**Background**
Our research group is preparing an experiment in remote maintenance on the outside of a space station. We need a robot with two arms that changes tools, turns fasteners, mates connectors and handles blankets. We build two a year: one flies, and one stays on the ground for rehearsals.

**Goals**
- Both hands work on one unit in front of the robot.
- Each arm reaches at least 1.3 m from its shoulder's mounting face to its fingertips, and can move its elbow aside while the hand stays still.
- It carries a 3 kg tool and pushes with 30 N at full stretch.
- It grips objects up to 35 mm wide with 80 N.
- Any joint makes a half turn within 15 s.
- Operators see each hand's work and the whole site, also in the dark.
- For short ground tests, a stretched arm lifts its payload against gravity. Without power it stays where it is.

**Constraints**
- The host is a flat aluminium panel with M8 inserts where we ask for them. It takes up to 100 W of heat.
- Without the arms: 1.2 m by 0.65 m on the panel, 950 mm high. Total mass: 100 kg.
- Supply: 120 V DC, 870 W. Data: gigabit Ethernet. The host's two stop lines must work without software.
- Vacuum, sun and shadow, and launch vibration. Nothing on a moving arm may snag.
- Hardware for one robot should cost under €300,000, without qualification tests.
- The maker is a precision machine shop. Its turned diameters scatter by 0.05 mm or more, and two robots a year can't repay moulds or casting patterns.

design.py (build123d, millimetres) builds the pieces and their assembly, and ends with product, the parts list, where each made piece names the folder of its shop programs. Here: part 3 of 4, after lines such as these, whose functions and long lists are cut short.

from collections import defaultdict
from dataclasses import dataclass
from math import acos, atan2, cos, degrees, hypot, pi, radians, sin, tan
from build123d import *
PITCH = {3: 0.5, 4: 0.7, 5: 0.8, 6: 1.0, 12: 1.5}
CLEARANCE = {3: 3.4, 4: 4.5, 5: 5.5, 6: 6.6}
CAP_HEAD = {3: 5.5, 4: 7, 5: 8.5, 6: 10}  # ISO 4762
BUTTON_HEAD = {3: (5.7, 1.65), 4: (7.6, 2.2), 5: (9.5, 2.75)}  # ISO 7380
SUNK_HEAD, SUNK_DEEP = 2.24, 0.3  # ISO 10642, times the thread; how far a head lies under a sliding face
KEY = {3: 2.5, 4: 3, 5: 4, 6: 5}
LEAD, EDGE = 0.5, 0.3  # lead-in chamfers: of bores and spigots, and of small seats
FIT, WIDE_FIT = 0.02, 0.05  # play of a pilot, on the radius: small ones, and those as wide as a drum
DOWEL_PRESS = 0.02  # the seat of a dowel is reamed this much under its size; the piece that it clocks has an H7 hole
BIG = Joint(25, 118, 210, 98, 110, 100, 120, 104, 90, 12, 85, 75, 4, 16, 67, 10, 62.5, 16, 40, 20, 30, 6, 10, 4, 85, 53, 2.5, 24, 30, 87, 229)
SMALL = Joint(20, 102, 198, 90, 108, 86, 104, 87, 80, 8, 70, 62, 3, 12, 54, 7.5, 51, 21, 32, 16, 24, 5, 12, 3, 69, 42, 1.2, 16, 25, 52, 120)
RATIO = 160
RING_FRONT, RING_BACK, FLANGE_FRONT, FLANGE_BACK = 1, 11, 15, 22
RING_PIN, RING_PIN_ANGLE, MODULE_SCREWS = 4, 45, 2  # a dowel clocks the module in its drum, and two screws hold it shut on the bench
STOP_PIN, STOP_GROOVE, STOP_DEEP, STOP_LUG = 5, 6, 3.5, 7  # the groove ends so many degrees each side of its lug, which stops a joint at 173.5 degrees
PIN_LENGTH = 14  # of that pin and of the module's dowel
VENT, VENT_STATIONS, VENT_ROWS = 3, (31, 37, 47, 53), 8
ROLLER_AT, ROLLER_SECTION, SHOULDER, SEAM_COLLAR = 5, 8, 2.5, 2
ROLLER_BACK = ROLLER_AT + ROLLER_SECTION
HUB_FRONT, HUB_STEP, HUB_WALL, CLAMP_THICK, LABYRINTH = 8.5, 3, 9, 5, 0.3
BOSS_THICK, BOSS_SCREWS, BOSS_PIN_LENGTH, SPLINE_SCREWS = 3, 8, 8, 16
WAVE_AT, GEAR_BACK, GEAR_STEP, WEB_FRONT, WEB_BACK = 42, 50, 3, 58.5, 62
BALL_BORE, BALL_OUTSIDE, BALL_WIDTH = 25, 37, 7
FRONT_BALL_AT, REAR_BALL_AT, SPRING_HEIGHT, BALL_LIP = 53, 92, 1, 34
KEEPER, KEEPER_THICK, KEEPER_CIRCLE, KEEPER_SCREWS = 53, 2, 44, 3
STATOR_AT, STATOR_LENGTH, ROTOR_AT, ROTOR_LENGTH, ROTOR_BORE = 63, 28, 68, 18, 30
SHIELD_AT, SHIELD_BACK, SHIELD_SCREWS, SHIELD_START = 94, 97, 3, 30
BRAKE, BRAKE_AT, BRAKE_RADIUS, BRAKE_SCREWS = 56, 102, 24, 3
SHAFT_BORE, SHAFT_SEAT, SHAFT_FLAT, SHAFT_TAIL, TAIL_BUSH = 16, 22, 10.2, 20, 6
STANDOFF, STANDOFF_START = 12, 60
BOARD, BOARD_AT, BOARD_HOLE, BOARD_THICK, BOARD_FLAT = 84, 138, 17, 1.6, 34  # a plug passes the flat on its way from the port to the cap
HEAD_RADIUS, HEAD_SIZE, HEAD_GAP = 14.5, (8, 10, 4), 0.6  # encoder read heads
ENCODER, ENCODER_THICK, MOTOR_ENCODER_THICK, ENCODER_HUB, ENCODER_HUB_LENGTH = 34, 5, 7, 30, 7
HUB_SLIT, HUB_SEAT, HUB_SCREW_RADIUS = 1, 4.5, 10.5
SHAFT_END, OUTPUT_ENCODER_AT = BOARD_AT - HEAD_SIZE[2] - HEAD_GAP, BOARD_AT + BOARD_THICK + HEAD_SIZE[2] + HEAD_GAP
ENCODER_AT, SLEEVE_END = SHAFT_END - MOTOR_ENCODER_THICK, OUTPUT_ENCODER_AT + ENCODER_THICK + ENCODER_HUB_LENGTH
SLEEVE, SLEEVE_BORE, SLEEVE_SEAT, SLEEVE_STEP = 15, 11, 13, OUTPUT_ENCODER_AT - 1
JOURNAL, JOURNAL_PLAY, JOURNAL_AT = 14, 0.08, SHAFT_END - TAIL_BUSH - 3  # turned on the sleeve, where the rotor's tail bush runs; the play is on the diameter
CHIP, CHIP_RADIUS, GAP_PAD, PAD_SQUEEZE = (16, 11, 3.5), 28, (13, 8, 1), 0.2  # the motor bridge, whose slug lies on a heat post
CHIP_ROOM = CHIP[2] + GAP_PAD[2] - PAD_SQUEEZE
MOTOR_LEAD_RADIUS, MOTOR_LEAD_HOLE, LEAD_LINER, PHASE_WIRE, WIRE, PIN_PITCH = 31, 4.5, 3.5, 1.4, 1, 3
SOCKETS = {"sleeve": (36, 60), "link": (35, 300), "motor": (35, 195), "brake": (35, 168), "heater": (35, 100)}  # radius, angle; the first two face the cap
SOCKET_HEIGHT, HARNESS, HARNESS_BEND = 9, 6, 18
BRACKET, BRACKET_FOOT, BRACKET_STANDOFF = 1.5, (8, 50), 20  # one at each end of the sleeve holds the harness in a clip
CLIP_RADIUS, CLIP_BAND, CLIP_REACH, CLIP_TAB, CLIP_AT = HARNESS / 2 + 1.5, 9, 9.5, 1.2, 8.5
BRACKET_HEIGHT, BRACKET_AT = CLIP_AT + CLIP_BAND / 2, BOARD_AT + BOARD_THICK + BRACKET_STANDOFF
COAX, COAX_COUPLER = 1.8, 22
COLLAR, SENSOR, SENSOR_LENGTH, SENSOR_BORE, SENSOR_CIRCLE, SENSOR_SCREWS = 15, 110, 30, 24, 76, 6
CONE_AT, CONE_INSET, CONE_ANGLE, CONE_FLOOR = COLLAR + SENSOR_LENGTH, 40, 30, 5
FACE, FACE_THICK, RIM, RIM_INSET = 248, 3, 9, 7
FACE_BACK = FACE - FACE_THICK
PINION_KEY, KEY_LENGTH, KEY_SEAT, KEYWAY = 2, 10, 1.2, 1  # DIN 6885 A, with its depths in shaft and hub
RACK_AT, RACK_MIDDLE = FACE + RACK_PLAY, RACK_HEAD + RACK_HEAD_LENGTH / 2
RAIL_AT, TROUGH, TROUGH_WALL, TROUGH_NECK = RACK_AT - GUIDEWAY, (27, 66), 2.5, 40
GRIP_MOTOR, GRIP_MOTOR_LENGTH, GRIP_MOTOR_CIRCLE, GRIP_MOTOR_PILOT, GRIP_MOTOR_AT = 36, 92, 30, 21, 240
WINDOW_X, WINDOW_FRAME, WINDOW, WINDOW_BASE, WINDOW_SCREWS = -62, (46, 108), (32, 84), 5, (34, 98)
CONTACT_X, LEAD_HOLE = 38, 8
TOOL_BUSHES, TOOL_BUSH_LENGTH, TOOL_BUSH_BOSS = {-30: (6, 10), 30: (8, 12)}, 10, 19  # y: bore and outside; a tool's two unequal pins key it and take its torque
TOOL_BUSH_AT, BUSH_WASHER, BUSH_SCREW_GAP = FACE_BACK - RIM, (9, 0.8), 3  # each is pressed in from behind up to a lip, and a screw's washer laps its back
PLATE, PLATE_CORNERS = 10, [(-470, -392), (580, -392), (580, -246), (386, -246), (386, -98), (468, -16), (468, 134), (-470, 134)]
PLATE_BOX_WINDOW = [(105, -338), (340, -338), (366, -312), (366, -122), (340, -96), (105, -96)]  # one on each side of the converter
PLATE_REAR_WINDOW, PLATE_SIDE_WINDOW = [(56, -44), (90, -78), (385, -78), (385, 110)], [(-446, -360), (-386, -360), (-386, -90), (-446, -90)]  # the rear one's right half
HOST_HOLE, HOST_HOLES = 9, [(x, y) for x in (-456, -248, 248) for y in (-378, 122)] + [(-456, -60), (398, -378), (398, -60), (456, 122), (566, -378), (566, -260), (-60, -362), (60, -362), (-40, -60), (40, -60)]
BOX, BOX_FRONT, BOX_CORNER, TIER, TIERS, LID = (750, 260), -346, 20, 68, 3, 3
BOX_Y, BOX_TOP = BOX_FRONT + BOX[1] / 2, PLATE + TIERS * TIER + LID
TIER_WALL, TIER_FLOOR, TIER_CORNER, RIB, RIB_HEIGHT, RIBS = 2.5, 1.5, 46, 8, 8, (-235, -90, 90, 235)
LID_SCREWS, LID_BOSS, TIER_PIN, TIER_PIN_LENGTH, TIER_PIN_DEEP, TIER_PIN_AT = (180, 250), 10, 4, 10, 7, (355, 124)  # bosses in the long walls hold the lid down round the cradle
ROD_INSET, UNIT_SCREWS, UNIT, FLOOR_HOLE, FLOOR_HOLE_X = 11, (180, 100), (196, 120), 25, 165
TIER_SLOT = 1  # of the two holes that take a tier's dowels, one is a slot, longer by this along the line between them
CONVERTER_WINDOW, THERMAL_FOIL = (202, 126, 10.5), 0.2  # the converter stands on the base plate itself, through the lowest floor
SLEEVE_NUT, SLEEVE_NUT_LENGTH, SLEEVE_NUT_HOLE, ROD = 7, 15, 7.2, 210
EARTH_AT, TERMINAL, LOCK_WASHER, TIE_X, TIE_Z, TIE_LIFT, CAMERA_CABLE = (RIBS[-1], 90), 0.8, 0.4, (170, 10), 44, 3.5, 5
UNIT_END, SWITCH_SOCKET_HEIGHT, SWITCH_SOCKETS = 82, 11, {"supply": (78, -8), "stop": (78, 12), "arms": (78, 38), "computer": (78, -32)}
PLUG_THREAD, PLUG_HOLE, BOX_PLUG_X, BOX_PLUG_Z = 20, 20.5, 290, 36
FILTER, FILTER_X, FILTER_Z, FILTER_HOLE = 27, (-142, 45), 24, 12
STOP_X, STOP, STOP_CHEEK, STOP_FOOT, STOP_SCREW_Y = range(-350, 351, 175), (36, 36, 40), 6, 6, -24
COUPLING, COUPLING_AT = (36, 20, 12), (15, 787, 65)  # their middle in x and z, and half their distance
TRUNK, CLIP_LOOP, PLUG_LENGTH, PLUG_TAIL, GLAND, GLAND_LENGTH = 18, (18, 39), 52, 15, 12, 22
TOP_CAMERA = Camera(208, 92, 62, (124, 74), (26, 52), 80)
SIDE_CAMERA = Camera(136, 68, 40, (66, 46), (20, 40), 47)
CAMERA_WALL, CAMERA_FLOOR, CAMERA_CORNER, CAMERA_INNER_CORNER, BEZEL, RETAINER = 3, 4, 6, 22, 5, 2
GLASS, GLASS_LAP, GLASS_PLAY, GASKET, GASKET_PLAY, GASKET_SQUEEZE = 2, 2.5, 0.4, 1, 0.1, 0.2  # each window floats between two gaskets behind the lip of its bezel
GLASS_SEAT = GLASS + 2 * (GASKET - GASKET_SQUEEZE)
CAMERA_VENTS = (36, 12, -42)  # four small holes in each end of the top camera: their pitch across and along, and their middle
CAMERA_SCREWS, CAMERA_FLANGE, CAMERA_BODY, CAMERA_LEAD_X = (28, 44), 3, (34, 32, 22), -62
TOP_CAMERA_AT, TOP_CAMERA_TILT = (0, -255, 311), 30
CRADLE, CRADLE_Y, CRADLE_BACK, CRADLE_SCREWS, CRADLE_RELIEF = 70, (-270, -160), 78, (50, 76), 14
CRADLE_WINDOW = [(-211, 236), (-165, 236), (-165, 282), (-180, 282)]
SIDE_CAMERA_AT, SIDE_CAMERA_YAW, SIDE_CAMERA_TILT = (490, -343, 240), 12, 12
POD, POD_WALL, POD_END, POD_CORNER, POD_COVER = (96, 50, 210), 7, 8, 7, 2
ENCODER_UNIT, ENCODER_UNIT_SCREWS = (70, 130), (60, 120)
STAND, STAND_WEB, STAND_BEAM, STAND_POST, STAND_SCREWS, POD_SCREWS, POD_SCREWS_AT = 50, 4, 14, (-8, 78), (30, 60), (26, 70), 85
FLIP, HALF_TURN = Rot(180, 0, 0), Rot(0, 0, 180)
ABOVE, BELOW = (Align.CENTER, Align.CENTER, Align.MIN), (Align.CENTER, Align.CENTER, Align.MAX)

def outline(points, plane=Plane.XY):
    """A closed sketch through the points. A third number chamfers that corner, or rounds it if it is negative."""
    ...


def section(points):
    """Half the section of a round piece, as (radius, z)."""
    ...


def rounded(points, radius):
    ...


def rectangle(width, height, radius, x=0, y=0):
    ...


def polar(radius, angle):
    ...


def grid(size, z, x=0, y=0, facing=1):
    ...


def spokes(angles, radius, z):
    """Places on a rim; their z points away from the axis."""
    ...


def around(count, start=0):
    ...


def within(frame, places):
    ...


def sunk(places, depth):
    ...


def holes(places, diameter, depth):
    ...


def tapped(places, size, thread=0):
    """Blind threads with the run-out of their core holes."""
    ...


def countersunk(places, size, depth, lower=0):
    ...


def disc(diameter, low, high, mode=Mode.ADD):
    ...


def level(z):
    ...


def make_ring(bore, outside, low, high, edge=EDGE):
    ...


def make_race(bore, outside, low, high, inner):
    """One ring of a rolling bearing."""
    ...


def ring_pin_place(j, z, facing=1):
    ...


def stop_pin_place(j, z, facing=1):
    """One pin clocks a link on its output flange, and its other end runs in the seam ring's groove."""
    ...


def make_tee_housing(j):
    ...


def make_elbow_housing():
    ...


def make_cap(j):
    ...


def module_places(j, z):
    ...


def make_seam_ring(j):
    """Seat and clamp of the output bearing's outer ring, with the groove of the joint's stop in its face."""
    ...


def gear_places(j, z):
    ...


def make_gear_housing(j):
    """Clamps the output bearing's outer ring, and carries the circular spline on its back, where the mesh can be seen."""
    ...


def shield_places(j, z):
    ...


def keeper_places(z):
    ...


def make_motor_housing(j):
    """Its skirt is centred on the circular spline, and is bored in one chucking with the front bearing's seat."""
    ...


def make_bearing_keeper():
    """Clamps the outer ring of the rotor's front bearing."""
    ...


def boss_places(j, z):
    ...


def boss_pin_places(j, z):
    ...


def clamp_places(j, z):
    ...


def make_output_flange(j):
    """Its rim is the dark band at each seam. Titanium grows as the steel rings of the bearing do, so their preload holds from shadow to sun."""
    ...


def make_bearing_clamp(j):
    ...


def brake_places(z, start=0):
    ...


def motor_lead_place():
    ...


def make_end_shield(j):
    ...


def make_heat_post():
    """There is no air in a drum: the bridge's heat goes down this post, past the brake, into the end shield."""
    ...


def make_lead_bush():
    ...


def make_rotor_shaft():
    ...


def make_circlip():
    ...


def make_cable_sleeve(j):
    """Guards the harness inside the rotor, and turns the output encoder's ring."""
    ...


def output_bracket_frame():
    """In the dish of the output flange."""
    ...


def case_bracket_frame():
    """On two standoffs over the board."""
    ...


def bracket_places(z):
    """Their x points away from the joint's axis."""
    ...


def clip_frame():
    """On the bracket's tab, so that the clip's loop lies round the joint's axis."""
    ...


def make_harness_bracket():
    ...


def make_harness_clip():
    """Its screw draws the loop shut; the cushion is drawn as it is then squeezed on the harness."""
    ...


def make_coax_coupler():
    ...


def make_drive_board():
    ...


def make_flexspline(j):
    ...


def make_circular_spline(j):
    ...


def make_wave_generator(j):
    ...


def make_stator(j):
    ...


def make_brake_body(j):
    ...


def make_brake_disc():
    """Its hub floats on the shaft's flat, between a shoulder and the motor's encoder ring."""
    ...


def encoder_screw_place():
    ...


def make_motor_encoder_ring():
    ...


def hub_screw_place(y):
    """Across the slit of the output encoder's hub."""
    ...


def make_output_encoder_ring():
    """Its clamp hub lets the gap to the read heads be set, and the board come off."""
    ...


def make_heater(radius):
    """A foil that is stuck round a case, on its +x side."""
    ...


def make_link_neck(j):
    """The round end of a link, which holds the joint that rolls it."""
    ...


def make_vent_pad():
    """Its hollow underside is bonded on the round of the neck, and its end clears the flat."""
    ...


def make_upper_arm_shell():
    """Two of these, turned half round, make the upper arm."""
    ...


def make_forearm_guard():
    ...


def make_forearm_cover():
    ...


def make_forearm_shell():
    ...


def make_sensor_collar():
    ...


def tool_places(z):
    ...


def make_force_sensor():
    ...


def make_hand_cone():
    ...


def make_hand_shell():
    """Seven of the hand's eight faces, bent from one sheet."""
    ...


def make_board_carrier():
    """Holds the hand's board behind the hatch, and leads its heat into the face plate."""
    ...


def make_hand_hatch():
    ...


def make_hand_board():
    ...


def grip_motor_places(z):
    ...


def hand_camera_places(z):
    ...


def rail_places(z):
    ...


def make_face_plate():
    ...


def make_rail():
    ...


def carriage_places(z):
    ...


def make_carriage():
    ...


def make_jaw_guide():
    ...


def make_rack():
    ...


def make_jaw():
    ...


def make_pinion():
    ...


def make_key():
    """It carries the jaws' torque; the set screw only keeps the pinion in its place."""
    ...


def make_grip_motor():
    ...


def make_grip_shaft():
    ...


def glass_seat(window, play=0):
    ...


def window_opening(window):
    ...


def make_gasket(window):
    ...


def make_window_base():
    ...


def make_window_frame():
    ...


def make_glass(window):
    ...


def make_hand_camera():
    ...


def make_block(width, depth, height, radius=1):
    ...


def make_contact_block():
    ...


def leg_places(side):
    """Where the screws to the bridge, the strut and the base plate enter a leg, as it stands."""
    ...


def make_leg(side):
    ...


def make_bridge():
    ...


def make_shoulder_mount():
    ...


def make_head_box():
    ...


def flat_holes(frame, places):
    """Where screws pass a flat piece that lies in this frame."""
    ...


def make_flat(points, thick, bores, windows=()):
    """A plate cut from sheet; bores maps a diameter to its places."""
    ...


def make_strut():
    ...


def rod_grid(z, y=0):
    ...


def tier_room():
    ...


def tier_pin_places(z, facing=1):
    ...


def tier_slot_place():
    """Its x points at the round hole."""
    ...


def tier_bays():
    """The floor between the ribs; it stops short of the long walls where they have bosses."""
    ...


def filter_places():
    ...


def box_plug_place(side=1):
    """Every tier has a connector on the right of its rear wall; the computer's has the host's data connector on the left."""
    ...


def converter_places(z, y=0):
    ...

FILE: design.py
def make_box_tier(k):
    """The lowest holds the converter, the middle one the switch board, and the highest the computer."""
    with BuildPart() as tier:
        extrude(outline(rectangle(*BOX, BOX_CORNER)), TIER)
        chamfer(tier.edges().group_by(Axis.Z)[-1], 1)
        extrude(outline(tier_room(), level(RIB_HEIGHT)), TIER, mode=Mode.SUBTRACT)
        for bay in tier_bays():
            extrude(outline(bay, level(TIER_FLOOR)), RIB_HEIGHT - TIER_FLOOR, mode=Mode.SUBTRACT)
        holes(rod_grid(TIER), CLEARANCE[5], TIER)
        holes(filter_places(), FILTER_HOLE, TIER_WALL)
        holes([box_plug_place()], PLUG_HOLE, TIER_WALL)
        if k == 0:
            extrude(outline(rectangle(*CONVERTER_WINDOW)), RIB_HEIGHT, mode=Mode.SUBTRACT)
            holes([Pos(*EARTH_AT, RIB_HEIGHT)], 3, RIB_HEIGHT)
        else:
            holes(grid(UNIT_SCREWS, RIB_HEIGHT), 3, RIB_HEIGHT)
            holes([Pos(FLOOR_HOLE_X, 0, TIER_FLOOR)], FLOOR_HOLE, TIER_FLOOR)
            holes(tier_pin_places(0, -1), TIER_PIN - DOWEL_PRESS, TIER_PIN_DEEP)
        if k < TIERS - 1:
            holes(tier_pin_places(TIER)[:1], TIER_PIN, TIER_PIN_DEEP)
            with BuildSketch(Plane(tier_slot_place())):
                SlotCenterToCenter(TIER_SLOT, TIER_PIN + WIDE_FIT)
            extrude(amount=-TIER_PIN_DEEP, mode=Mode.SUBTRACT)
        else:
            holes(rod_grid(TIER), SLEEVE_NUT_HOLE, SLEEVE_NUT_LENGTH)
            with Locations(*rod_grid(TIER - SLEEVE_NUT_LENGTH)):  # the drill's point
                Cone(0, SLEEVE_NUT_HOLE / 2, SLEEVE_NUT_HOLE / 2 / tan(radians(59)), align=BELOW, mode=Mode.SUBTRACT)
            tapped(grid(LID_SCREWS, TIER), 3)
            holes([box_plug_place(-1)], PLUG_HOLE, TIER_WALL)
    return tier.part


def cradle_places(z):
    return grid(CRADLE_SCREWS, z, 0, sum(CRADLE_Y) / 2, -1)


def lid_holes():
    return {CLEARANCE[5]: flat_holes(Pos(0, BOX_Y, 0), cradle_places(0))}


def make_box_lid():
    with BuildPart() as lid:
        add(make_flat(rectangle(*BOX, BOX_CORNER), LID, lid_holes()))
        countersunk(rod_grid(LID), 5, LID)
        holes(rod_grid(LID), SLEEVE_NUT_HOLE, LID)
        countersunk(grid(LID_SCREWS, LID), 3, LID)
    return lid.part


def stop_side():
    return [(0, 0), (0, STOP[2]), (-8, STOP[2]), (-STOP[1], STOP_FOOT + 2), (-STOP[1], 0)]


def stop_pocket():
    half = STOP[0] / 2 - STOP_CHEEK
    return [(-half, -STOP[1] - 10), (half, -STOP[1] - 10), (half, -5, -6.5), (-half, -5, -6.5)]


def make_box_stop():
    """A gusseted angle that takes the box's shear at launch."""
    with BuildPart() as stop:
        extrude(outline(stop_side(), Plane.YZ), STOP[0] / 2, both=True)
        extrude(outline(stop_pocket(), level(STOP_FOOT)), STOP[2], mode=Mode.SUBTRACT)
        holes([Pos(0, STOP_SCREW_Y, STOP_FOOT)], CLEARANCE[6], STOP_FOOT)
    return stop.part


def stand_frame():
    """On the base plate under the side camera's face; y runs back along the camera."""
    return Pos(*SIDE_CAMERA_AT[:2], PLATE) * Rot(0, 0, -SIDE_CAMERA_YAW)


def stand_places(z):
    return grid(STAND_SCREWS, z, 0, sum(STAND_POST) / 2, -1)


def plate_places():
    """The base plate's screws: countersunk from below, or tapped from above."""
    feet = [p * Pos(0, 0, PLATE) for side in (-1, 1) for p in leg_places(side)["foot"]]
    return {"sunk": feet + within(stand_frame(), stand_places(-PLATE)), "rods": rod_grid(PLATE, BOX_Y), "converter": converter_places(PLATE, BOX_Y),
            "stops": [Pos(x, BOX_FRONT + STOP_SCREW_Y, PLATE) for x in STOP_X]}


def plate_outline():
    return rounded(PLATE_CORNERS, 15)


def plate_windows():
    mirrored = lambda points: [(-x, y) for x, y in reversed(points)]
    return [rounded(points, 20) for points in (PLATE_BOX_WINDOW, mirrored(PLATE_BOX_WINDOW), PLATE_REAR_WINDOW + mirrored(PLATE_REAR_WINDOW), PLATE_SIDE_WINDOW)]


def make_base_plate():
    places = plate_places()
    with BuildPart() as plate:
        add(make_flat(plate_outline(), PLATE, {HOST_HOLE: HOST_HOLES}, plate_windows()))
        countersunk(places["sunk"], 6, PLATE)
        holes(places["rods"], 5, PLATE)
        holes(places["converter"], 4, PLATE)
        holes(places["stops"], 6, PLATE)
    return plate.part


def make_switch_board():
    return make_flat(rectangle(*UNIT, 3), BOARD_THICK, {3.2: flat_holes(Location(), grid(UNIT_SCREWS, 0))})


def make_unit_base(thick, size, places):
    return make_flat(rectangle(*UNIT, 3), thick, {CLEARANCE[size]: flat_holes(Location(), places)})


def make_unit(height, size, places):
    """A cased unit with a flange at each end, for screws of that size."""
    with BuildPart() as unit:
        add(make_unit_base(3, size, places))
        extrude(outline(rectangle(2 * UNIT_END, UNIT[1], 3)), height)
    return unit.part


def make_connector():
    """The panel's outside is z = 0."""
    with BuildPart() as plug:  # a jam-nut receptacle and its mated plug as one piece
        revolve(section([(0, -PLUG_TAIL), (PLUG_THREAD / 2, -PLUG_TAIL), (PLUG_THREAD / 2, 0), (17, 0), (17, 3), (13, 3), (13, 8), (17, 8, 1), (17, 24, 1), (13, 24), (13, 28), (15, 28, 1), (15, 38, 1), (11, 42), (11, PLUG_LENGTH), (0, PLUG_LENGTH)]), Axis.Z)
    return plug.part


def make_gland():
    with BuildPart() as gland:
        revolve(section([(3, -8), (6, -8), (6, 0), (8.4, 0), (8.4, 17), (6, GLAND_LENGTH), (3, GLAND_LENGTH)]), Axis.Z)
    return gland.part


def make_bush(hole, length, rim=2):
    """Lines a hole that a cable passes; its flange lies on z = 0."""
    seat, bore = hole / 2 - FIT, hole / 2 - 1.5
    with BuildPart() as bush:
        revolve(section([(bore, -length), (seat, -length, EDGE), (seat, 0), (seat + rim, 0), (seat + rim, 1.5), (bore, 1.5, -1)]), Axis.Z)
    return bush.part


def make_tie_mount(cable):
    """A bonded pad with its cable tie drawn shut."""
    with BuildPart() as mount:
        extrude(outline(rectangle(19, 19, 2)), 2.5)
        with BuildSketch(Plane.YZ), Locations((0, TIE_LIFT + cable / 2)):
            Circle(cable / 2 + 1.5)
            Circle(cable / 2 + 0.1, mode=Mode.SUBTRACT)
        extrude(amount=2, both=True)
    return mount.part


def make_ring_terminal():
    with BuildPart() as terminal:
        add(make_flat(rectangle(12, 6, 2.5, 3), TERMINAL, {3.2: [(0, 0)]}))
        with Locations(Pos(9, 0, 1.8) * Rot(0, 90, 0)):
            Cylinder(1.7, 6)
    return terminal.part


def make_cable_clip():
    """A cushioned loop on a post; its screw passes the foot."""
    with BuildPart() as clip:
        with BuildSketch(Plane.YZ):
            with Locations(CLIP_LOOP):
                Circle(TRUNK / 2 + 3)
            Polygon((-6, 0), (8.5, 0), (8.5, 24), (14, 29), (10, 33), (6, 26), (6, 2), (-6, 2), align=None)
            with Locations(CLIP_LOOP):
                Circle(TRUNK / 2 + 0.2, mode=Mode.SUBTRACT)
        extrude(amount=6, both=True)
        holes([Pos(0, 0, 2)], CLEARANCE[4], 2)
    return clip.part


# ================================================================ camera units
def camera_frame(c):
    if c is TOP_CAMERA:
        return Pos(*TOP_CAMERA_AT) * Rot(90 - TOP_CAMERA_TILT, 0, 0)
    return Pos(*SIDE_CAMERA_AT) * Rot(0, 0, -SIDE_CAMERA_YAW) * Rot(90 + SIDE_CAMERA_TILT, 0, 0) * Rot(0, 0, 90)


def camera_screws(c, z):
    return grid(CAMERA_SCREWS[::-1] if c is SIDE_CAMERA else CAMERA_SCREWS, z)


def camera_room(c):
    return rectangle(c.width - 2 * CAMERA_WALL, c.height - 2 * CAMERA_WALL, CAMERA_INNER_CORNER)


def camera_lead_place(c):
    return Pos(CAMERA_LEAD_X * (c is TOP_CAMERA), 0, -c.depth) * FLIP


def camera_vents(c):
    across, along, middle = CAMERA_VENTS
    return [place for end in spokes(around(2), c.width / 2, middle) for place in within(end, grid((along, across), 0))]


def make_camera_housing(c):
    with BuildPart() as housing:
        extrude(outline(rectangle(c.width, c.height, CAMERA_CORNER)), -c.depth)
        extrude(outline(camera_room(c)), CAMERA_FLOOR - c.depth, mode=Mode.SUBTRACT)
        tapped(grid(c.screws, 0), 4)
        holes(camera_screws(c, CAMERA_FLOOR - c.depth), CLEARANCE[4], CAMERA_FLOOR)
        holes([camera_lead_place(c)], GLAND, CAMERA_FLOOR)
        if c is TOP_CAMERA:  # the side camera breathes through its pod
            holes(camera_vents(c), VENT, CAMERA_WALL + 1)
    return housing.part


def lamp_openings(c):
    return [rectangle(*c.lamp, 3.5, side * c.lamp_x) for side in (-1, 1)]


def retainer_openings(c):
    return [window_opening(c.window), *[rectangle(c.lamp[0] + 3.5, c.lamp[1] + 3.5, 5, side * c.lamp_x) for side in (-1, 1)]]


def retainer_holes(c):
    return {CLEARANCE[size]: flat_holes(Location(), grid(pattern, 0)) for size, pattern in ((4, c.screws), (3, c.window_screws))}


def make_camera_retainer(c):
    """Lies between housing and bezel, and presses the window's gaskets."""
    return make_flat(rectangle(c.width, c.height, CAMERA_CORNER), RETAINER, retainer_holes(c), retainer_openings(c))


def make_camera_bezel(c):
    with BuildPart() as bezel:
        extrude(outline(rectangle(c.width, c.height, CAMERA_CORNER)), BEZEL)
        chamfer(bezel.edges().group_by(Axis.Z)[-1], 1)
        for opening in [window_opening(c.window), *lamp_openings(c)]:
            extrude(outline(opening), BEZEL, mode=Mode.SUBTRACT)
        extrude(outline(glass_seat(c.window)), GLASS_SEAT, mode=Mode.SUBTRACT)
        holes(grid(c.screws, BEZEL), CLEARANCE[4], BEZEL)
        holes(grid(c.window_screws, BEZEL), 3, BEZEL)
    return bezel.part


def make_lamp(c):
    with BuildPart() as lamp:
        extrude(outline(rectangle(c.lamp[0] - 0.4, c.lamp[1] - 0.4, 3.5)), BEZEL + 1)
        extrude(outline(rectangle(c.lamp[0] + 3, c.lamp[1] + 3, 5)), -6)
    return lamp.part


def make_camera_module():
    with BuildPart() as camera:
        add(make_flat(rectangle(CAMERA_SCREWS[0] + 12, CAMERA_SCREWS[1] + 10, 3), CAMERA_FLANGE, {CLEARANCE[4]: flat_holes(Location(), grid(CAMERA_SCREWS, 0))}))
        extrude(outline(rectangle(*CAMERA_BODY[:2], 2)), CAMERA_BODY[2])
        disc(24, CAMERA_BODY[2], 32)
    return camera.part


def cradle_side():
    """As it stands, seen from the side: a notch for the lower back edge of the top camera."""
    c = TOP_CAMERA
    at = lambda up, forward: tuple((camera_frame(c) * Pos(0, up - c.height / 2, forward - c.depth)).position)[1:]
    front, back = CRADLE_Y
    lip = at(0, (at(0, 0)[0] - front) / cos(radians(TOP_CAMERA_TILT)))
    return [(front, BOX_TOP), (back, BOX_TOP), (back, at(CRADLE_BACK, 0)[1] - 8), at(CRADLE_BACK, -12), at(CRADLE_BACK, 0), at(0, 0), lip]


def make_cradle():
    c = TOP_CAMERA
    with BuildPart() as cradle:
        extrude(outline(cradle_side(), Plane.YZ), CRADLE / 2, both=True)
        holes([Pos(CRADLE / 2, *cradle_side()[-2]) * Rot(0, 90, 0)], CRADLE_RELIEF, CRADLE)
        extrude(outline(rounded(CRADLE_WINDOW, 9.5), Plane.YZ), CRADLE / 2, both=True, mode=Mode.SUBTRACT)
        tapped(within(camera_frame(c), camera_screws(c, -c.depth)), 4)
        tapped(cradle_places(BOX_TOP), 5)
    return cradle.part


def pod_frame():
    """The middle of the pod's open side, behind the side camera: x along the camera's width, z toward the outside."""
    return camera_frame(SIDE_CAMERA) * Pos(0, -POD[1] / 2, -SIDE_CAMERA.depth - POD[2] / 2) * Rot(90, 0, 0)


def pod_screws():
    return [(side * (POD[0] - POD_WALL) / 2, (POD[2] - 24) * (k / 3 - 0.5)) for side in (-1, 1) for k in range(4)]


def pod_places():
    """In the pod's frame: the screws from the camera and from the stand, and the two cable ways."""
    camera = pod_frame().inverse() * camera_frame(SIDE_CAMERA)
    return {"camera": within(camera, camera_screws(SIDE_CAMERA, -SIDE_CAMERA.depth)),
            "stand": [Pos(-POD[0] / 2, y - POD[2] / 2 + POD_SCREWS_AT, z - POD[1] / 2) * Rot(0, -90, 0) for z, y, _ in rectangle(*POD_SCREWS, 0)],
            "lead": [Pos(0, POD[2] / 2, -POD[1] / 2) * Rot(-90, 0, 0)], "gland": [Pos(0, -POD[2] / 2, -POD[1] / 2) * Rot(90, 0, 0)]}


def pod_room():
    return rectangle(POD[0] - 2 * POD_WALL, POD[2] - 2 * POD_END, POD_CORNER)


def make_pod():
    """The case of the side camera's electronics."""
    places = pod_places()
    with BuildPart() as pod:
        extrude(outline(rectangle(POD[0], POD[2], 2)), -POD[1])
        extrude(outline(pod_room()), CAMERA_WALL - POD[1], mode=Mode.SUBTRACT)
        tapped([Pos(x, y, 0) for x, y in pod_screws()], 3)
        holes(places["camera"], 4, POD_END)
        holes(places["stand"], 4, POD_WALL)
        holes(places["lead"] + places["gland"], GLAND, POD_END)
        holes(grid(ENCODER_UNIT_SCREWS, CAMERA_WALL - POD[1]), 3, CAMERA_WALL)
    return pod.part


def make_pod_cover():
    return make_flat(rectangle(POD[0], POD[2], 2), POD_COVER, {3.2: pod_screws(), FILTER_HOLE: [(0, 0)]})


def make_video_encoder():
    with BuildPart() as unit:
        add(make_flat(rectangle(*ENCODER_UNIT, 3), 2, {CLEARANCE[3]: flat_holes(Location(), grid(ENCODER_UNIT_SCREWS, 0))}))
        extrude(outline(rectangle(ENCODER_UNIT[0], ENCODER_UNIT[1] - 22, 3)), 30)
    return unit.part


def stand_side():
    """Seen from the side in its own frame: a post, and a beam that rises under the pod."""
    at = lambda along, down: tuple((stand_frame().inverse() * pod_frame() * Pos(-POD[0] / 2 - down, POD[2] / 2 - along, 0)).position)[1:]
    front, back = STAND_POST
    chin = at(4, 28)
    return [(front, 0), (back, 0), (back, at((back - at(0, STAND_BEAM)[0]) / cos(radians(SIDE_CAMERA_TILT)), STAND_BEAM)[1], -8), at(POD[2] - 36, STAND_BEAM), at(POD[2] - 36, 0), at(4, 0), (*chin, -7), (front, chin[1] - 12)]


def stand_window():
    front, back = STAND_POST
    return rectangle(back - front - 10, 120, 12, (front + back) / 2, 80)


def make_stand():
    with BuildPart() as stand:
        extrude(outline(stand_side(), Plane.YZ), STAND / 2, both=True)
        extrude(outline(stand_window(), Plane.YZ.offset(-STAND / 2)), STAND - STAND_WEB, mode=Mode.SUBTRACT)
        tapped(stand_places(0), 6)
        holes(within(stand_frame().inverse() * pod_frame(), sunk(pod_places()["stand"], -STAND_BEAM)), CLEARANCE[4], STAND_BEAM)
    return stand.part


# ================================================================ fasteners
def make_screw(standard, size, length):
    r = size / 2
    tip = [(0, -length), (r, -length, 0.12 * size)]
    if standard == "ISO4762":
        head, top, key = [(r, 0), (CAP_HEAD[size] / 2, 0), (CAP_HEAD[size] / 2, size, 0.1 * size)], size, KEY[size]
    elif standard == "ISO7380":
        (across, top), key = BUTTON_HEAD[size], KEY[size] - 0.5
        head = [(r, 0), (across / 2, 0), (across / 2, 0.15 * top), (0.4 * across, 0.7 * top), (0.27 * across, top)]
    elif standard == "ISO10642":
        head, top, key = [(r, r * (1 - SUNK_HEAD)), (r * SUNK_HEAD, 0)], 0, KEY[size] - 0.5
    else:
        head, top, key = [(r, 0)], 0, r
    with BuildPart() as screw:
        revolve(section([*tip, *head, (0, top)]), Axis.Z)
        if standard != "ROD":
            with BuildSketch(level(top)):
                RegularPolygon(key / 2, 6, major_radius=False)
            extrude(amount=-0.4 * size, mode=Mode.SUBTRACT)
    return screw.part


def make_bush_screw():
    """It bears with its captive washer on z = 0."""
    with BuildPart() as screw:
        with Locations((0, 0, BUSH_WASHER[1])):
            add(make_screw("ISO4762", 3, 6))
        disc(BUSH_WASHER[0], 0, BUSH_WASHER[1])
    return screw.part


def make_nut(size, flats, height):
    with BuildPart() as nut:
        with BuildSketch():
            RegularPolygon(flats / 2, 6, major_radius=False)
            Circle(size / 2, mode=Mode.SUBTRACT)
        extrude(amount=height)
    return nut.part


def make_washer():
    with BuildPart() as washer:
        disc(6, 0, LOCK_WASHER)
        disc(3.2, 0, LOCK_WASHER, Mode.SUBTRACT)
    return washer.part


def make_sleeve_nut():
    """Its countersunk head lies flush in the lid."""
    r, head = SLEEVE_NUT / 2, 5 * SUNK_HEAD / 2
    with BuildPart() as nut:
        revolve(section([(0, 0), (head, 0), (r, r - head), (r, -SLEEVE_NUT_LENGTH, EDGE), (2.5, -SLEEVE_NUT_LENGTH), (2.5, -4), (0, -4)]), Axis.Z)
        with BuildSketch():
            RegularPolygon(KEY[5] / 2, 6, major_radius=False)
        extrude(amount=-2.5, mode=Mode.SUBTRACT)
    return nut.part


def make_standoff(length):
    with BuildPart() as standoff:
        add(make_nut(3, 5.5, length))
        disc(3, -6, 3)
    return standoff.part


def make_dowel(diameter, length):
    with BuildPart() as dowel:
        disc(diameter, 0, length)
        chamfer(dowel.edges().filter_by(GeomType.CIRCLE), 0.1 * diameter)
    return dowel.part


# ================================================================ putting it together
PLACES, PIECES, SOLIDS = defaultdict(list), {}, {}
BODIES, JOINS, JOINTS, COUPLES, DRIVES, TOOLS, CABLES, ORDER = defaultdict(list), [], [], [], [], [], [], []
X, Y, Z = (1, 0, 0), (0, 1, 0), (0, 0, 1)
DOWN = (0, 0, -1)
WHITE, BARE, BLACK = "white paint", "aluminium", "black anodised aluminium"
AL7075, AL6061, AL5052, TITANIUM, STAINLESS = "aluminium 7075-T6", "aluminium 6061-T6", "aluminium 5052-H32", "titanium grade 5", "stainless steel 420"
HEATER = "polyimide foil heater 36 V 12 W with 5 C thermostat and thermal fuse"
TIER_NAMES = ("Converter tier", "Box tier", "Computer tier")
PEEK_DENSITY, STEEL_DENSITY = 0.0013, 0.0078  # g/mm3


def point(frame, at=(0, 0, 0)):
    return [round(v, 3) for v in (frame * Pos(*at)).position]


def way(frame, along=Z):
    return [round(v, 6) for v in ((frame * Pos(*along)).position - frame.position).normalized()]


def made(name, solid, material, finish, **more):
    SOLIDS[name], PIECES[name] = solid, {"folder": name.lower().replace(" ", "_"), "material": material, "finish": finish, **more}


def bought(name, solid, sold_as, finish=None, grams=None, **more):
    SOLIDS[name], PIECES[name] = solid, {"bought": sold_as, **({"finish": finish, "grams": grams} if finish else {}), **more}


def threads(places, size, depth, male=False, pitch=None):
    return [{"male": male, "d": size, "pitch": pitch or PITCH[size], "from": point(p), "to": point(p, (0, 0, -depth))} for p in places]


def copy(piece, place, body):
    PLACES[piece].append(place)
    BODIES[body].append(name := f"{piece}-{len(PLACES[piece])}")
    return name


def step(steps, names, frame=None, side=Z, travel=30):
    """The first piece of a group needs no way in."""
    steps.append({"put": names, **({"from": way(frame, side), "travel": travel} if frame else {})})


def put(steps, piece, place, body, side=None, travel=30):
    step(steps, [name := copy(piece, place, body)], side and place, side, travel)
    return name


def group(steps, name, own, frame, side, travel):
    steps.append({"group": name, "steps": own})
    step(steps, ["@" + name], frame, side, travel)


def screw(steps, standard, size, length, places, body, spare=8, aside=None):
    """Screws that point the same way go in as one step; aside is the way from which they first come in behind a flange."""
    name, rows = f"{dict(ISO4762='Cap screw', ISO7380='Button screw', ISO10642='Countersunk screw')[standard]} M{size}x{length}", defaultdict(list)
    if name not in SOLIDS:
        bought(name, make_screw(standard, size, length), f"{standard} M{size}x{length}")
    for place in places:
        rows[tuple(round(v, 3) + 0 for v in way(place))].append(place)
    for row in rows.values():
        step(steps, [copy(name, place, body) for place in row], row[0], Z, length + spare)
        if aside:
            steps[-1] = {"put": steps[-1]["put"], "path": [[v * (length + spare) for v in way(row[0])], [v * BIG.drum for v in aside]]}


def flange_screws(steps, length, frame, places, body):
    """Their heads lie between a flange and its drum or neck, so half of them are set in from each side; the driver comes straight, by an access hole where there is one."""
    for side in (Vector(Y), -Vector(Y)):
        screw(steps, "ISO4762", 4, length, within(frame, [place for place in places if place.position.dot(side) > 0]), body, 1, way(frame, side))


def dowel(steps, diameter, length, places, body, seat):
    """Hardened pins, each pressed into its seat until its lower end lies at the place."""
    name = f"Dowel {diameter}x{length}"
    if name not in SOLIDS:
        solid = make_dowel(diameter, length)
        bought(name, solid, f"hardened dowel pin ISO 8734 {diameter} m6 x {length}", "stainless steel", round(solid.volume * STEEL_DENSITY, 1))
    step(steps, pins := [copy(name, place, body) for place in places], places[0], Z, length + 5)
    for pin in pins:
        join(pin, seat, "press")


def join(a, b, how):
    JOINS.append([a, b, how])


def via(body, frame, at, along):
    return [body, point(frame, at), way(frame, along)]


def cable(diameter, finish, *through):
    CABLES.append({"d": diameter, "finish": finish, "through": list(through)})


def pair(body, frame, across, *points):
    """The two leads of a load, side by side."""
    for side, colour in ((-1, "red"), (1, "black")):
        cable(WIRE, f"{colour} rubber", *[via(body, frame * Pos(Vector(across) * side * PIN_PITCH / 2), *each) for each in points])


def socket(name, side):
    """The mouth of a socket on a drive board, on its upper (1) or lower (-1) side."""
    return (*polar(*SOCKETS[name]), BOARD_AT + (BOARD_THICK + SOCKET_HEIGHT if side > 0 else -SOCKET_HEIGHT))


def list_joint_pieces(j):
    n = j.size
    gear, motor = f"strain wave gear set, cup type, size {n}, {RATIO}:1, hollow input bored to order", f"frameless brushless motor kit {j.stator} mm, 36 V 5 A peak"
    roller = f"crossed roller bearing {j.roller} x {j.roller_outside} x {ROLLER_SECTION}, 440C, sealed, vacuum grease"
    big, brake = j is BIG, f"spring-applied brake 36 V 5 W, {j.brake} N m"
    made(f"Tee housing {n}", make_tee_housing(j), AL7075, WHITE)
    made(f"Link neck {n}", make_link_neck(j), AL7075, WHITE)
    made(f"Cap {n}", make_cap(j), AL6061, WHITE)
    made(f"Seam ring {n}", make_seam_ring(j), TITANIUM, "titanium")
    made(f"Gear housing {n}", make_gear_housing(j), AL7075, BARE)
    made(f"Motor housing {n}", make_motor_housing(j), AL7075, BARE)
    made(f"Output flange {n}", make_output_flange(j), TITANIUM, "#30343c titanium")
    made(f"Bearing clamp {n}", make_bearing_clamp(j), TITANIUM, "titanium")
    made(f"End shield {n}", make_end_shield(j), AL7075, BARE)
    made(f"Cable sleeve {n}", make_cable_sleeve(j), AL6061, BARE)
    bought(f"Output bearing outer ring {n}", make_race(j.roller, j.roller_outside, ROLLER_AT, ROLLER_BACK, False), roller, "stainless steel", 72 if big else 65)
    bought(f"Output bearing inner ring {n}", make_race(j.roller, j.roller_outside, ROLLER_AT, ROLLER_BACK, True), roller, "stainless steel", 63 if big else 57)
    bought(f"Circular spline {n}", make_circular_spline(j), gear, "stainless steel", 200 if big else 120)
    bought(f"Flexspline {n}", make_flexspline(j), gear, "stainless steel", 65 if big else 45)
    bought(f"Wave generator {n}", make_wave_generator(j), gear, "stainless steel", 155 if big else 105)
    bought(f"Stator {n}", make_stator(j), motor, "copper", 300 if big else 260)
    bought(f"Rotor {n}", make_ring(ROTOR_BORE, j.stator_bore - 1, ROTOR_AT, ROTOR_AT + ROTOR_LENGTH), motor, "blackened steel", 110 if big else 75)
    bought(f"Brake body {n}", make_brake_body(j), brake, "blackened steel", 260 if big else 150, threads=threads(brake_places(j.brake_back, STANDOFF_START), 3, 8))
    bought(f"Brake disc {n}", make_brake_disc(), brake, "stainless steel", 30)
    bought(f"Heater {n}", make_heater(j.can), HEATER, "#c8781e plastic", 3)
    bought(f"Standoff M3x{j.standoff}", make_standoff(j.standoff), f"hexagon standoff M3x{j.standoff}, male and female", BARE, round(j.standoff / 15, 1), threads=threads([Location()], 3, 6, True) + threads([Pos(0, 0, j.standoff)], 3, 7))

def list_pieces():
    for j in (BIG, SMALL):
        list_joint_pieces(j)
    grip = "planetary gear motor 36 mm, 36 V 1.5 A, 111:1, with brake and encoder"
    ball = f"ball bearing 6805, {BALL_BORE} x {BALL_OUTSIDE} x {BALL_WIDTH}, 440C, C4 clearance, vacuum grease"
    made("Rotor shaft", make_rotor_shaft(), TITANIUM, "titanium")
    made("Bearing keeper", make_bearing_keeper(), AL6061, BARE)
    made("Harness bracket", make_harness_bracket(), AL5052, BARE)
    bought("Harness clip", make_harness_clip(), f"cushioned P-clip {HARNESS} mm, band {CLIP_BAND} mm", "stainless steel", 2)
    bought("Nut M3", make_nut(3, 5.5, 2.4), "ISO4032 M3")
    bought("Coax coupler", make_coax_coupler(), "in-line coaxial connector, 50 ohm, jack with its plug", "nickel", 3)
    made("Drive board", make_drive_board(), "FR4", "green")
    made("Heat post", make_heat_post(), AL6061, BARE)
    bought("Motor bridge", make_block(*CHIP, 0.3), "motor bridge chip DRV8432, 50 V 7 A, heat slug on top", "black plastic", 2)
    bought("Gap pad", make_block(*GAP_PAD, 0.3), "thermal gap pad 13 x 8 x 1, 3 W/m K, low outgassing", "grey rubber", 0.3, material="silicone")
    bought("Circlip", make_circlip(), "circlip DIN 471 22 x 1.2", "stainless steel", 1.5)
    bought("Rotor bearing inner ring", make_race(BALL_BORE, BALL_OUTSIDE, 0, BALL_WIDTH, True), ball, "stainless steel", 10)
    bought("Rotor bearing outer ring", make_race(BALL_BORE, BALL_OUTSIDE, 0, BALL_WIDTH, False), ball, "stainless steel", 12)
    bought("Wave spring", make_ring(32, BALL_OUTSIDE - 0.6, 0, SPRING_HEIGHT), "bearing preload wave spring for a 37 mm bore, free height 2.4", "stainless steel", 1)  # its waves are left flat, at the fitted height
    bought("Tail bush", make_ring(JOURNAL, SHAFT_BORE - 2 * FIT, SHAFT_END - TAIL_BUSH, SHAFT_END), f"plain bush {JOURNAL} x {SHAFT_BORE} x {TAIL_BUSH}, bearing-grade PEEK", "black plastic", 0.4, material="PEEK")
    bought("Motor encoder ring", make_motor_encoder_ring(), "magnetic encoder ring 20 x 34, 64 poles, on an aluminium hub", "blackened steel", 15, threads=threads(encoder_screw_place(), 3, (ENCODER - SHAFT_TAIL) / 2))
    bought("Output encoder ring", make_output_encoder_ring(), "absolute magnetic encoder ring 13 x 34, two tracks, on an aluminium clamp hub", "blackened steel", 28, threads=threads([hub_screw_place(-HUB_SLIT / 2)], 3, 8))
    bought("Encoder read head", make_block(*HEAD_SIZE), "magnetic encoder read head, surface mount, 3.3 V, SPI", "black plastic", 1)
    bought("Grip heater", make_heater(GRIP_MOTOR / 2), HEATER, "#c8781e plastic", 2)
    for name, hole, bush in (("Sleeve", SLEEVE_BORE, make_bush(SLEEVE_BORE, 4, 0.9)), ("Lead", MOTOR_LEAD_HOLE, make_lead_bush()),
                             ("Cone", SENSOR_BORE, make_bush(SENSOR_BORE, CONE_FLOOR + 3)), ("Face", LEAD_HOLE, make_bush(LEAD_HOLE, FACE_THICK)),
                             ("Box", FLOOR_HOLE, make_bush(FLOOR_HOLE, TIER_FLOOR)), ("Pod", GLAND, make_bush(GLAND, POD_END))):
        bought(f"{name} bush", bush, f"PEEK cable bush for a {hole} mm hole", "#d8c9a3 plastic", round(bush.volume * PEEK_DENSITY, 2), material="PEEK")
    made("Elbow housing", make_elbow_housing(), AL7075, WHITE)
    made("Vent pad", make_vent_pad(), AL6061, WHITE)
    made("Upper arm shell", make_upper_arm_shell(), AL7075, WHITE)
    made("Forearm shell", make_forearm_shell(), AL7075, WHITE)
    made("Forearm cover", make_forearm_cover(), AL7075, WHITE)
    made("Forearm guard", make_forearm_guard(), AL6061, WHITE)
    made("Sensor collar", make_sensor_collar(), AL7075, "polished aluminium")
    made("Hand cone", make_hand_cone(), AL7075, WHITE)
    made("Hand shell", make_hand_shell(), AL5052, WHITE)
    made("Hand hatch", make_hand_hatch(), AL6061, WHITE)
    made("Hand board", make_hand_board(), "FR4", "green")
    made("Board carrier", make_board_carrier(), AL6061, BARE)
    made("Face plate", make_face_plate(), AL7075, WHITE)
    made("Jaw guide", make_jaw_guide(), AL6061, BLACK)
    made("Rack", make_rack(), STAINLESS, "blackened steel")
    made("Jaw", make_jaw(), STAINLESS, "blackened steel")
    made("Pinion", make_pinion(), STAINLESS, "stainless steel")
    made("Window frame", make_window_frame(), AL6061, "polished aluminium")
    made("Window base", make_window_base(), AL6061, "polished aluminium")
    guideway = "miniature linear guide, size 9, long carriage, 440C, dry film for vacuum, rail tapped from below"
    bought("Jaw rail", make_rail(), guideway, "stainless steel", 24, threads=threads(rail_places(RAIL_AT), 4, 5))
    bought("Jaw carriage", make_carriage(), guideway, "stainless steel", 26, threads=threads(carriage_places(RACK_AT), 3, 3.5))
    bought("Key", make_key(), f"parallel key DIN 6885 A {PINION_KEY} x {PINION_KEY} x {KEY_LENGTH}", "stainless steel", 0.3)
    for bore, outside in TOOL_BUSHES.values():
        bought(f"Tool bush {bore}", make_ring(bore, outside, -TOOL_BUSH_LENGTH, 0, LEAD), f"hardened bush DIN 179 A {bore} x {TOOL_BUSH_LENGTH}", "stainless steel", outside / 2 - 1)
    bought("Bush screw", make_bush_screw(), f"socket screw M3x6 with a captive washer of {BUSH_WASHER[0]} mm", "stainless steel", 1, threads=threads([Location()], 3, 6 - BUSH_WASHER[1], True))
    bought("Force sensor", make_force_sensor(), "six-axis force and torque sensor 12 V 1.5 W, 500 N, 40 N m", "stainless steel", 450, threads=threads(tool_places(CONE_AT), 6, 10))
    bought("Grip motor", make_grip_motor(), grip, "stainless steel", 330, threads=threads(grip_motor_places(GRIP_MOTOR_AT), 3, 6))
    bought("Grip motor shaft", make_grip_shaft(), grip, "stainless steel", 6)
    for length in (4, 6):
        bought(f"Set screw M3x{length}", make_screw("ISO4026", 3, length), f"ISO4026 M3x{length}")
    bought("Hand camera", make_hand_camera(), "board camera 12 V 2 W with lens and coaxial video output", "black plastic", 45, threads=threads(hand_camera_places(FACE_BACK), 3, 7))
    bought("Hand lamp", make_block(24, 32, WINDOW_BASE - 1, 2), "LED lamp module 36 V 1 W", "#fffbe8 plastic", 10)
    bought("Tool contacts", make_contact_block(), "spring contact block, 6 pins, 36 V 3 A", "brass", 8)
    made("Base plate", make_base_plate(), AL6061, BARE, threads=threads(plate_places()["rods"], 5, PLATE))
    for k, name in enumerate(TIER_NAMES):
        made(name, make_box_tier(k), AL6061, WHITE)
    made("Box lid", make_box_lid(), AL6061, WHITE)
    made("Box stop", make_box_stop(), AL6061, WHITE)
    made("Near leg", make_leg(1), AL6061, WHITE)
    made("Far leg", make_leg(-1), AL6061, WHITE)
    made("Bridge", make_bridge(), AL6061, WHITE)
    made("Shoulder mount", make_shoulder_mount(), AL7075, WHITE)
    made("Head box", make_head_box(), AL6061, WHITE)
    made("Strut", make_strut(), AL6061, WHITE)
    made("Switch board", make_switch_board(), "FR4", "green")
    made("Cradle", make_cradle(), AL6061, WHITE)
    made("Pod", make_pod(), AL6061, WHITE)
    made("Pod cover", make_pod_cover(), AL6061, WHITE)
    made("Stand", make_stand(), AL6061, WHITE)
    for name, c in (("Top", TOP_CAMERA), ("Side", SIDE_CAMERA)):
        made(f"{name} camera housing", make_camera_housing(c), AL6061, WHITE)
        made(f"{name} camera bezel", make_camera_bezel(c), AL6061, WHITE)
        made(f"{name} camera retainer", make_camera_retainer(c), AL6061, WHITE)
        bought(f"{name} camera lamp", make_lamp(c), f"LED lamp module {c.lamp[0]} x {c.lamp[1]}, 36 V 4 W", "#fffbe8 plastic", 25)
    for name, window, tint in (("Hand", WINDOW, "clear"), ("Top camera", TOP_CAMERA.window, "#20284a glass"), ("Side camera", SIDE_CAMERA.window, "#20284a glass")):
        glass, size = make_glass(window), " x ".join(f"{side + 2 * (GLASS_LAP - GLASS_PLAY):g}" for side in window)
        bought(f"{name} window", glass, f"fused silica window {size} x {GLASS}", tint, round(glass.volume * 0.0022), material="glass")
        made(f"{name} gasket", make_gasket(window), "silicone", "black rubber")
    bought("Camera module", make_camera_module(), "network camera 36 V 3 W with lens and lamp outputs", "black plastic", 80)
    bought("Video encoder", make_video_encoder(), "video encoder and Ethernet bridge 36 V 5 W", "aluminium", 220)
    bought("Converter", make_unit(38, 4, converter_places(0)), "isolated DC converter 120 V to 36 V 22 A, cooled through its base, with input fuse and inrush limiter", "aluminium", 1400)
    bought("Thermal foil", make_unit_base(THERMAL_FOIL, 4, converter_places(0)), f"graphite thermal foil {UNIT[0]} x {UNIT[1]} x {THERMAL_FOIL}, the converter's own", "dark grey plastic", 5)
    bought("Computer", make_unit(34, 3, grid(UNIT_SCREWS, 0)), "radiation-tolerant computer 36 V 20 W with two CAN buses, two video inputs and three Ethernet ports", "aluminium", 900)
    for name, insert in (("Inlet connector", "8 pins, 13 A, key A"), ("Connector", "20 pins, 7.5 A, and 2 coaxial contacts, key B"), ("Camera connector", "12 pins, 5 A, key C"),
                         ("Data connector", "4 screened pairs for gigabit Ethernet, key D")):  # no plug fits another's receptacle
        bought(name, make_connector(), f"circular connector, {insert}, jam-nut receptacle with its plug", "nickel", 70, threads=threads([Location()], PLUG_THREAD, PLUG_TAIL, True, 1.5))
    bought("Harness coupling", make_block(*COUPLING), "keyed in-line connector, 10 pins and a coaxial contact, socket with its plug", "black plastic", 8)
    bought("Jam nut", make_nut(PLUG_THREAD, 30, 10), f"ISO4035 M{PLUG_THREAD}x1.5")
    bought("Gland", make_gland(), "GLAND M12")
    bought("Vent filter", make_block(FILTER, FILTER, 1), f"sintered vent filter {FILTER} x {FILTER}, self-adhesive", "dark grey plastic", 2)
    bought("Tie rod", make_screw("ROD", 5, ROD), f"ROD M5x{ROD}")
    bought("Sleeve nut", make_sleeve_nut(), f"countersunk sleeve nut M5 x {SLEEVE_NUT_LENGTH} with hexagon socket", "stainless steel", 3, threads=threads([Pos(0, 0, -SLEEVE_NUT_LENGTH) * FLIP], 5, SLEEVE_NUT_LENGTH - 4))
    bought("Earth terminal", make_ring_terminal(), "ring terminal M3 for 1.5 mm2", "nickel", 1)
    bought("Lock washer", make_washer(), "toothed lock washer DIN 6798 A 3.2", "stainless steel", 0.06)  # its teeth are left flat
    for name, diameter in (("Tie mount", CAMERA_CABLE), ("Harness tie mount", HARNESS)):
        bought(name, make_tie_mount(diameter), "cable tie mount 19 x 19 for bonding, with its tie", "white plastic", 1)
    bought("Cable clip", make_cable_clip(), f"cushioned cable clip {TRUNK} mm on a post", "stainless steel", 14)


def fit_ball_bearing(steps, place, case, rotor, side):
    step(steps, [inner := copy("Rotor bearing inner ring", place, rotor), copy("Rotor bearing outer ring", place, case)], place, side, 45)
    return inner


def fit_standoffs(steps, length, frame, places, body):
    step(steps, [copy(f"Standoff M3x{length}", place, body) for place in within(frame, places)], frame, Z, 15)


def fit_bridge(steps, card, place, body):
    join(put(steps, "Motor bridge", place, body, Z, 10), card, "solder")


def fit_gap_pad(steps, sink, chip, body):
    """chip: where the bridge stands on its board. The pad is drawn at its free thickness."""
    join(put(steps, "Gap pad", chip * Pos(0, 0, CHIP_ROOM) * FLIP, body, Z, 10), sink, "glue")


def fit_window(steps, name, frame, body):
    """Into the seat in the back of a bezel; the gaskets are drawn at their free thickness."""
    for piece, z in (("gasket", GLASS_SEAT - GASKET), ("window", GASKET - GASKET_SQUEEZE), ("gasket", 0)):
        put(steps, f"{name} {piece}", frame * Pos(0, 0, z), body, DOWN, 10)


def fit_bracket(steps, name, frame, body):
    """Bracket and clip are closed on the harness, and then brought to their seat."""
    own, clip = [], frame * clip_frame()
    put(own, "Harness bracket", frame, body)
    put(own, "Harness clip", clip, body, Z, 15)
    screw(own, "ISO4762", 3, 6, sunk([clip], -CLIP_TAB), body)
    put(own, "Nut M3", clip * Pos(0, 0, -BRACKET) * FLIP, body, Z, 15)
    group(steps, name, own, frame, Z, 20)


def clamp_harness(steps, name, at, out, case, driven):
    """A clip on each side of the joint confines the twist to the sleeve. A third holds the coupler by which the coaxial line passes the board."""
    inner, outer, held = out * output_bracket_frame(), at * case_bracket_frame(), []
    fit_bracket(steps, f"{name} output clamp", inner, driven)
    screw(steps, "ISO4762", 3, 6, within(inner, bracket_places(BRACKET)), driven)
    fit_standoffs(steps, BRACKET_STANDOFF, outer, bracket_places(-BRACKET_STANDOFF), case)
    fit_bracket(steps, f"{name} case clamp", outer, case)
    shared, plain = within(outer, bracket_places(BRACKET))
    clip, coupler = put(held, "Harness clip", shared, case), shared * Pos(CLIP_REACH, 0, CLIP_RADIUS) * Rot(-90, 0, 0)
    join(put(held, "Coax coupler", coupler, case, Z, COAX_COUPLER), clip, "clamp")
    group(steps, f"{name} coupler", held, shared, Z, 20)
    screw(steps, "ISO4762", 3, 8, [plain, *sunk([shared], -CLIP_TAB)], case)
    for key, end in (("sleeve", -1), ("link", 1)):
        over = (*polar(BRAKE_RADIUS + CLIP_REACH, 180 + end * 75), BRACKET_AT + BRACKET + CLIP_RADIUS)
        cable(COAX, "brown rubber", via(case, at, socket(key, 1), Z), via(case, at, over, (*polar(1, 180 - end * 15), 0)), via(case, coupler, (0, 0, end * COAX_COUPLER / 2), (0, 0, -end)))


def build_gear(name, j, at, out, case, driven):
    """The output with both splines. They are meshed round and in the open, before there is a wave generator."""
    n, steps, bearing = j.size, [], []
    flange = put(steps, f"Output flange {n}", out, driven)
    dowel(steps, STOP_PIN, PIN_LENGTH, within(out, stop_pin_place(j, RING_FRONT + STOP_DEEP - LEAD, -1)), driven, flange)
    ring = put(bearing, f"Seam ring {n}", at, case)
    dowel(bearing, RING_PIN, PIN_LENGTH, within(at, ring_pin_place(j, RING_FRONT + STOP_DEEP + 1)), case, ring)
    step(bearing, [copy(f"Output bearing outer ring {n}", at, case), copy(f"Output bearing inner ring {n}", out, driven)], at, Z, 15)
    group(steps, f"{name} bearing", bearing, at, Z, 30)
    put(steps, f"Bearing clamp {n}", out, driven, Z, 20)
    screw(steps, "ISO4762", 4, 12, within(out, clamp_places(j, ROLLER_BACK + CLAMP_THICK)), driven)
    flexspline = put(steps, f"Flexspline {n}", out, driven, Z, 20)  # the one that was reamed with this flange, on its pilot and by their mark
    dowel(steps, j.boss_pin, BOSS_PIN_LENGTH, within(out, boss_pin_places(j, j.cup_at + BOSS_THICK - BOSS_PIN_LENGTH)), driven, flange)
    screw(steps, "ISO4762", j.boss_screw, j.boss_screw_length, within(out, boss_places(j, j.cup_at + BOSS_THICK)), driven)  # class 12.9, with the two dowels as the gear's maker asks
    put(steps, f"Gear housing {n}", at, case, Z, 45)
    screw(steps, "ISO10642", 3, 8, within(at, module_places(j, FLANGE_FRONT - SUNK_DEEP)), case)
    put(steps, f"Circular spline {n}", at, case, Z, 20)
    screw(steps, "ISO4762", j.gear_screw, j.gear_screw_length, within(at, gear_places(j, GEAR_BACK)), case)
    sleeve = put(steps, f"Cable sleeve {n}", out, driven, Z, 50)
    join(sleeve, flange, "glue")
    for place in (Pos(0, 0, HUB_FRONT) * FLIP, Pos(0, 0, SLEEVE_END)):
        join(put(steps, "Sleeve bush", out * place, driven, Z, 20), sleeve, "glue")
    return steps, flexspline, sleeve


def build_motor(name, j, at, case, rotor):
    """The motor with the wave generator on its shaft. It has no brake yet, so its tail can be turned by hand."""
    n, steps, spindle = j.size, [], []
    housing = put(steps, f"Motor housing {n}", at, case)
    stator = put(steps, f"Stator {n}", at, case, Z, 40)
    front = fit_ball_bearing(steps, at * Pos(0, 0, FRONT_BALL_AT), case, rotor, DOWN)
    keeper = at * Pos(0, 0, FRONT_BALL_AT - KEEPER_THICK)
    put(steps, "Bearing keeper", keeper, case, DOWN, 20)
    screw(steps, "ISO10642", 3, 8, within(keeper, keeper_places(0)), case)
    shaft = put(spindle, "Rotor shaft", at, rotor)
    magnets = put(spindle, f"Rotor {n}", at, rotor, Z, 70)
    tail = put(spindle, "Tail bush", at, rotor, Z, 15)
    group(steps, f"{name} spindle", spindle, at, Z, 63)
    rear = fit_ball_bearing(steps, at * Pos(0, 0, REAR_BALL_AT), case, rotor, Z)
    put(steps, "Wave spring", at * Pos(0, 0, REAR_BALL_AT + BALL_WIDTH), case, Z, 40)
    shield = put(steps, f"End shield {n}", at, case, Z, 45)
    screw(steps, "ISO4762", 3, 8, within(at, shield_places(j, SHIELD_BACK)), case)
    liner = put(steps, "Lead bush", at * motor_lead_place(), case, Z, 12)
    wave = put(steps, f"Wave generator {n}", at, rotor, DOWN, 30)
    join(put(steps, "Circlip", at, rotor, DOWN, 20), shaft, "snap")
    for piece, seat, how in ((stator, housing, "glue"), (liner, shield, "glue"), (magnets, shaft, "glue"), (tail, shaft, "glue"), (front, shaft, "press"), (rear, shaft, "press")):
        join(piece, seat, how)
    return steps, housing, [stator, magnets], wave
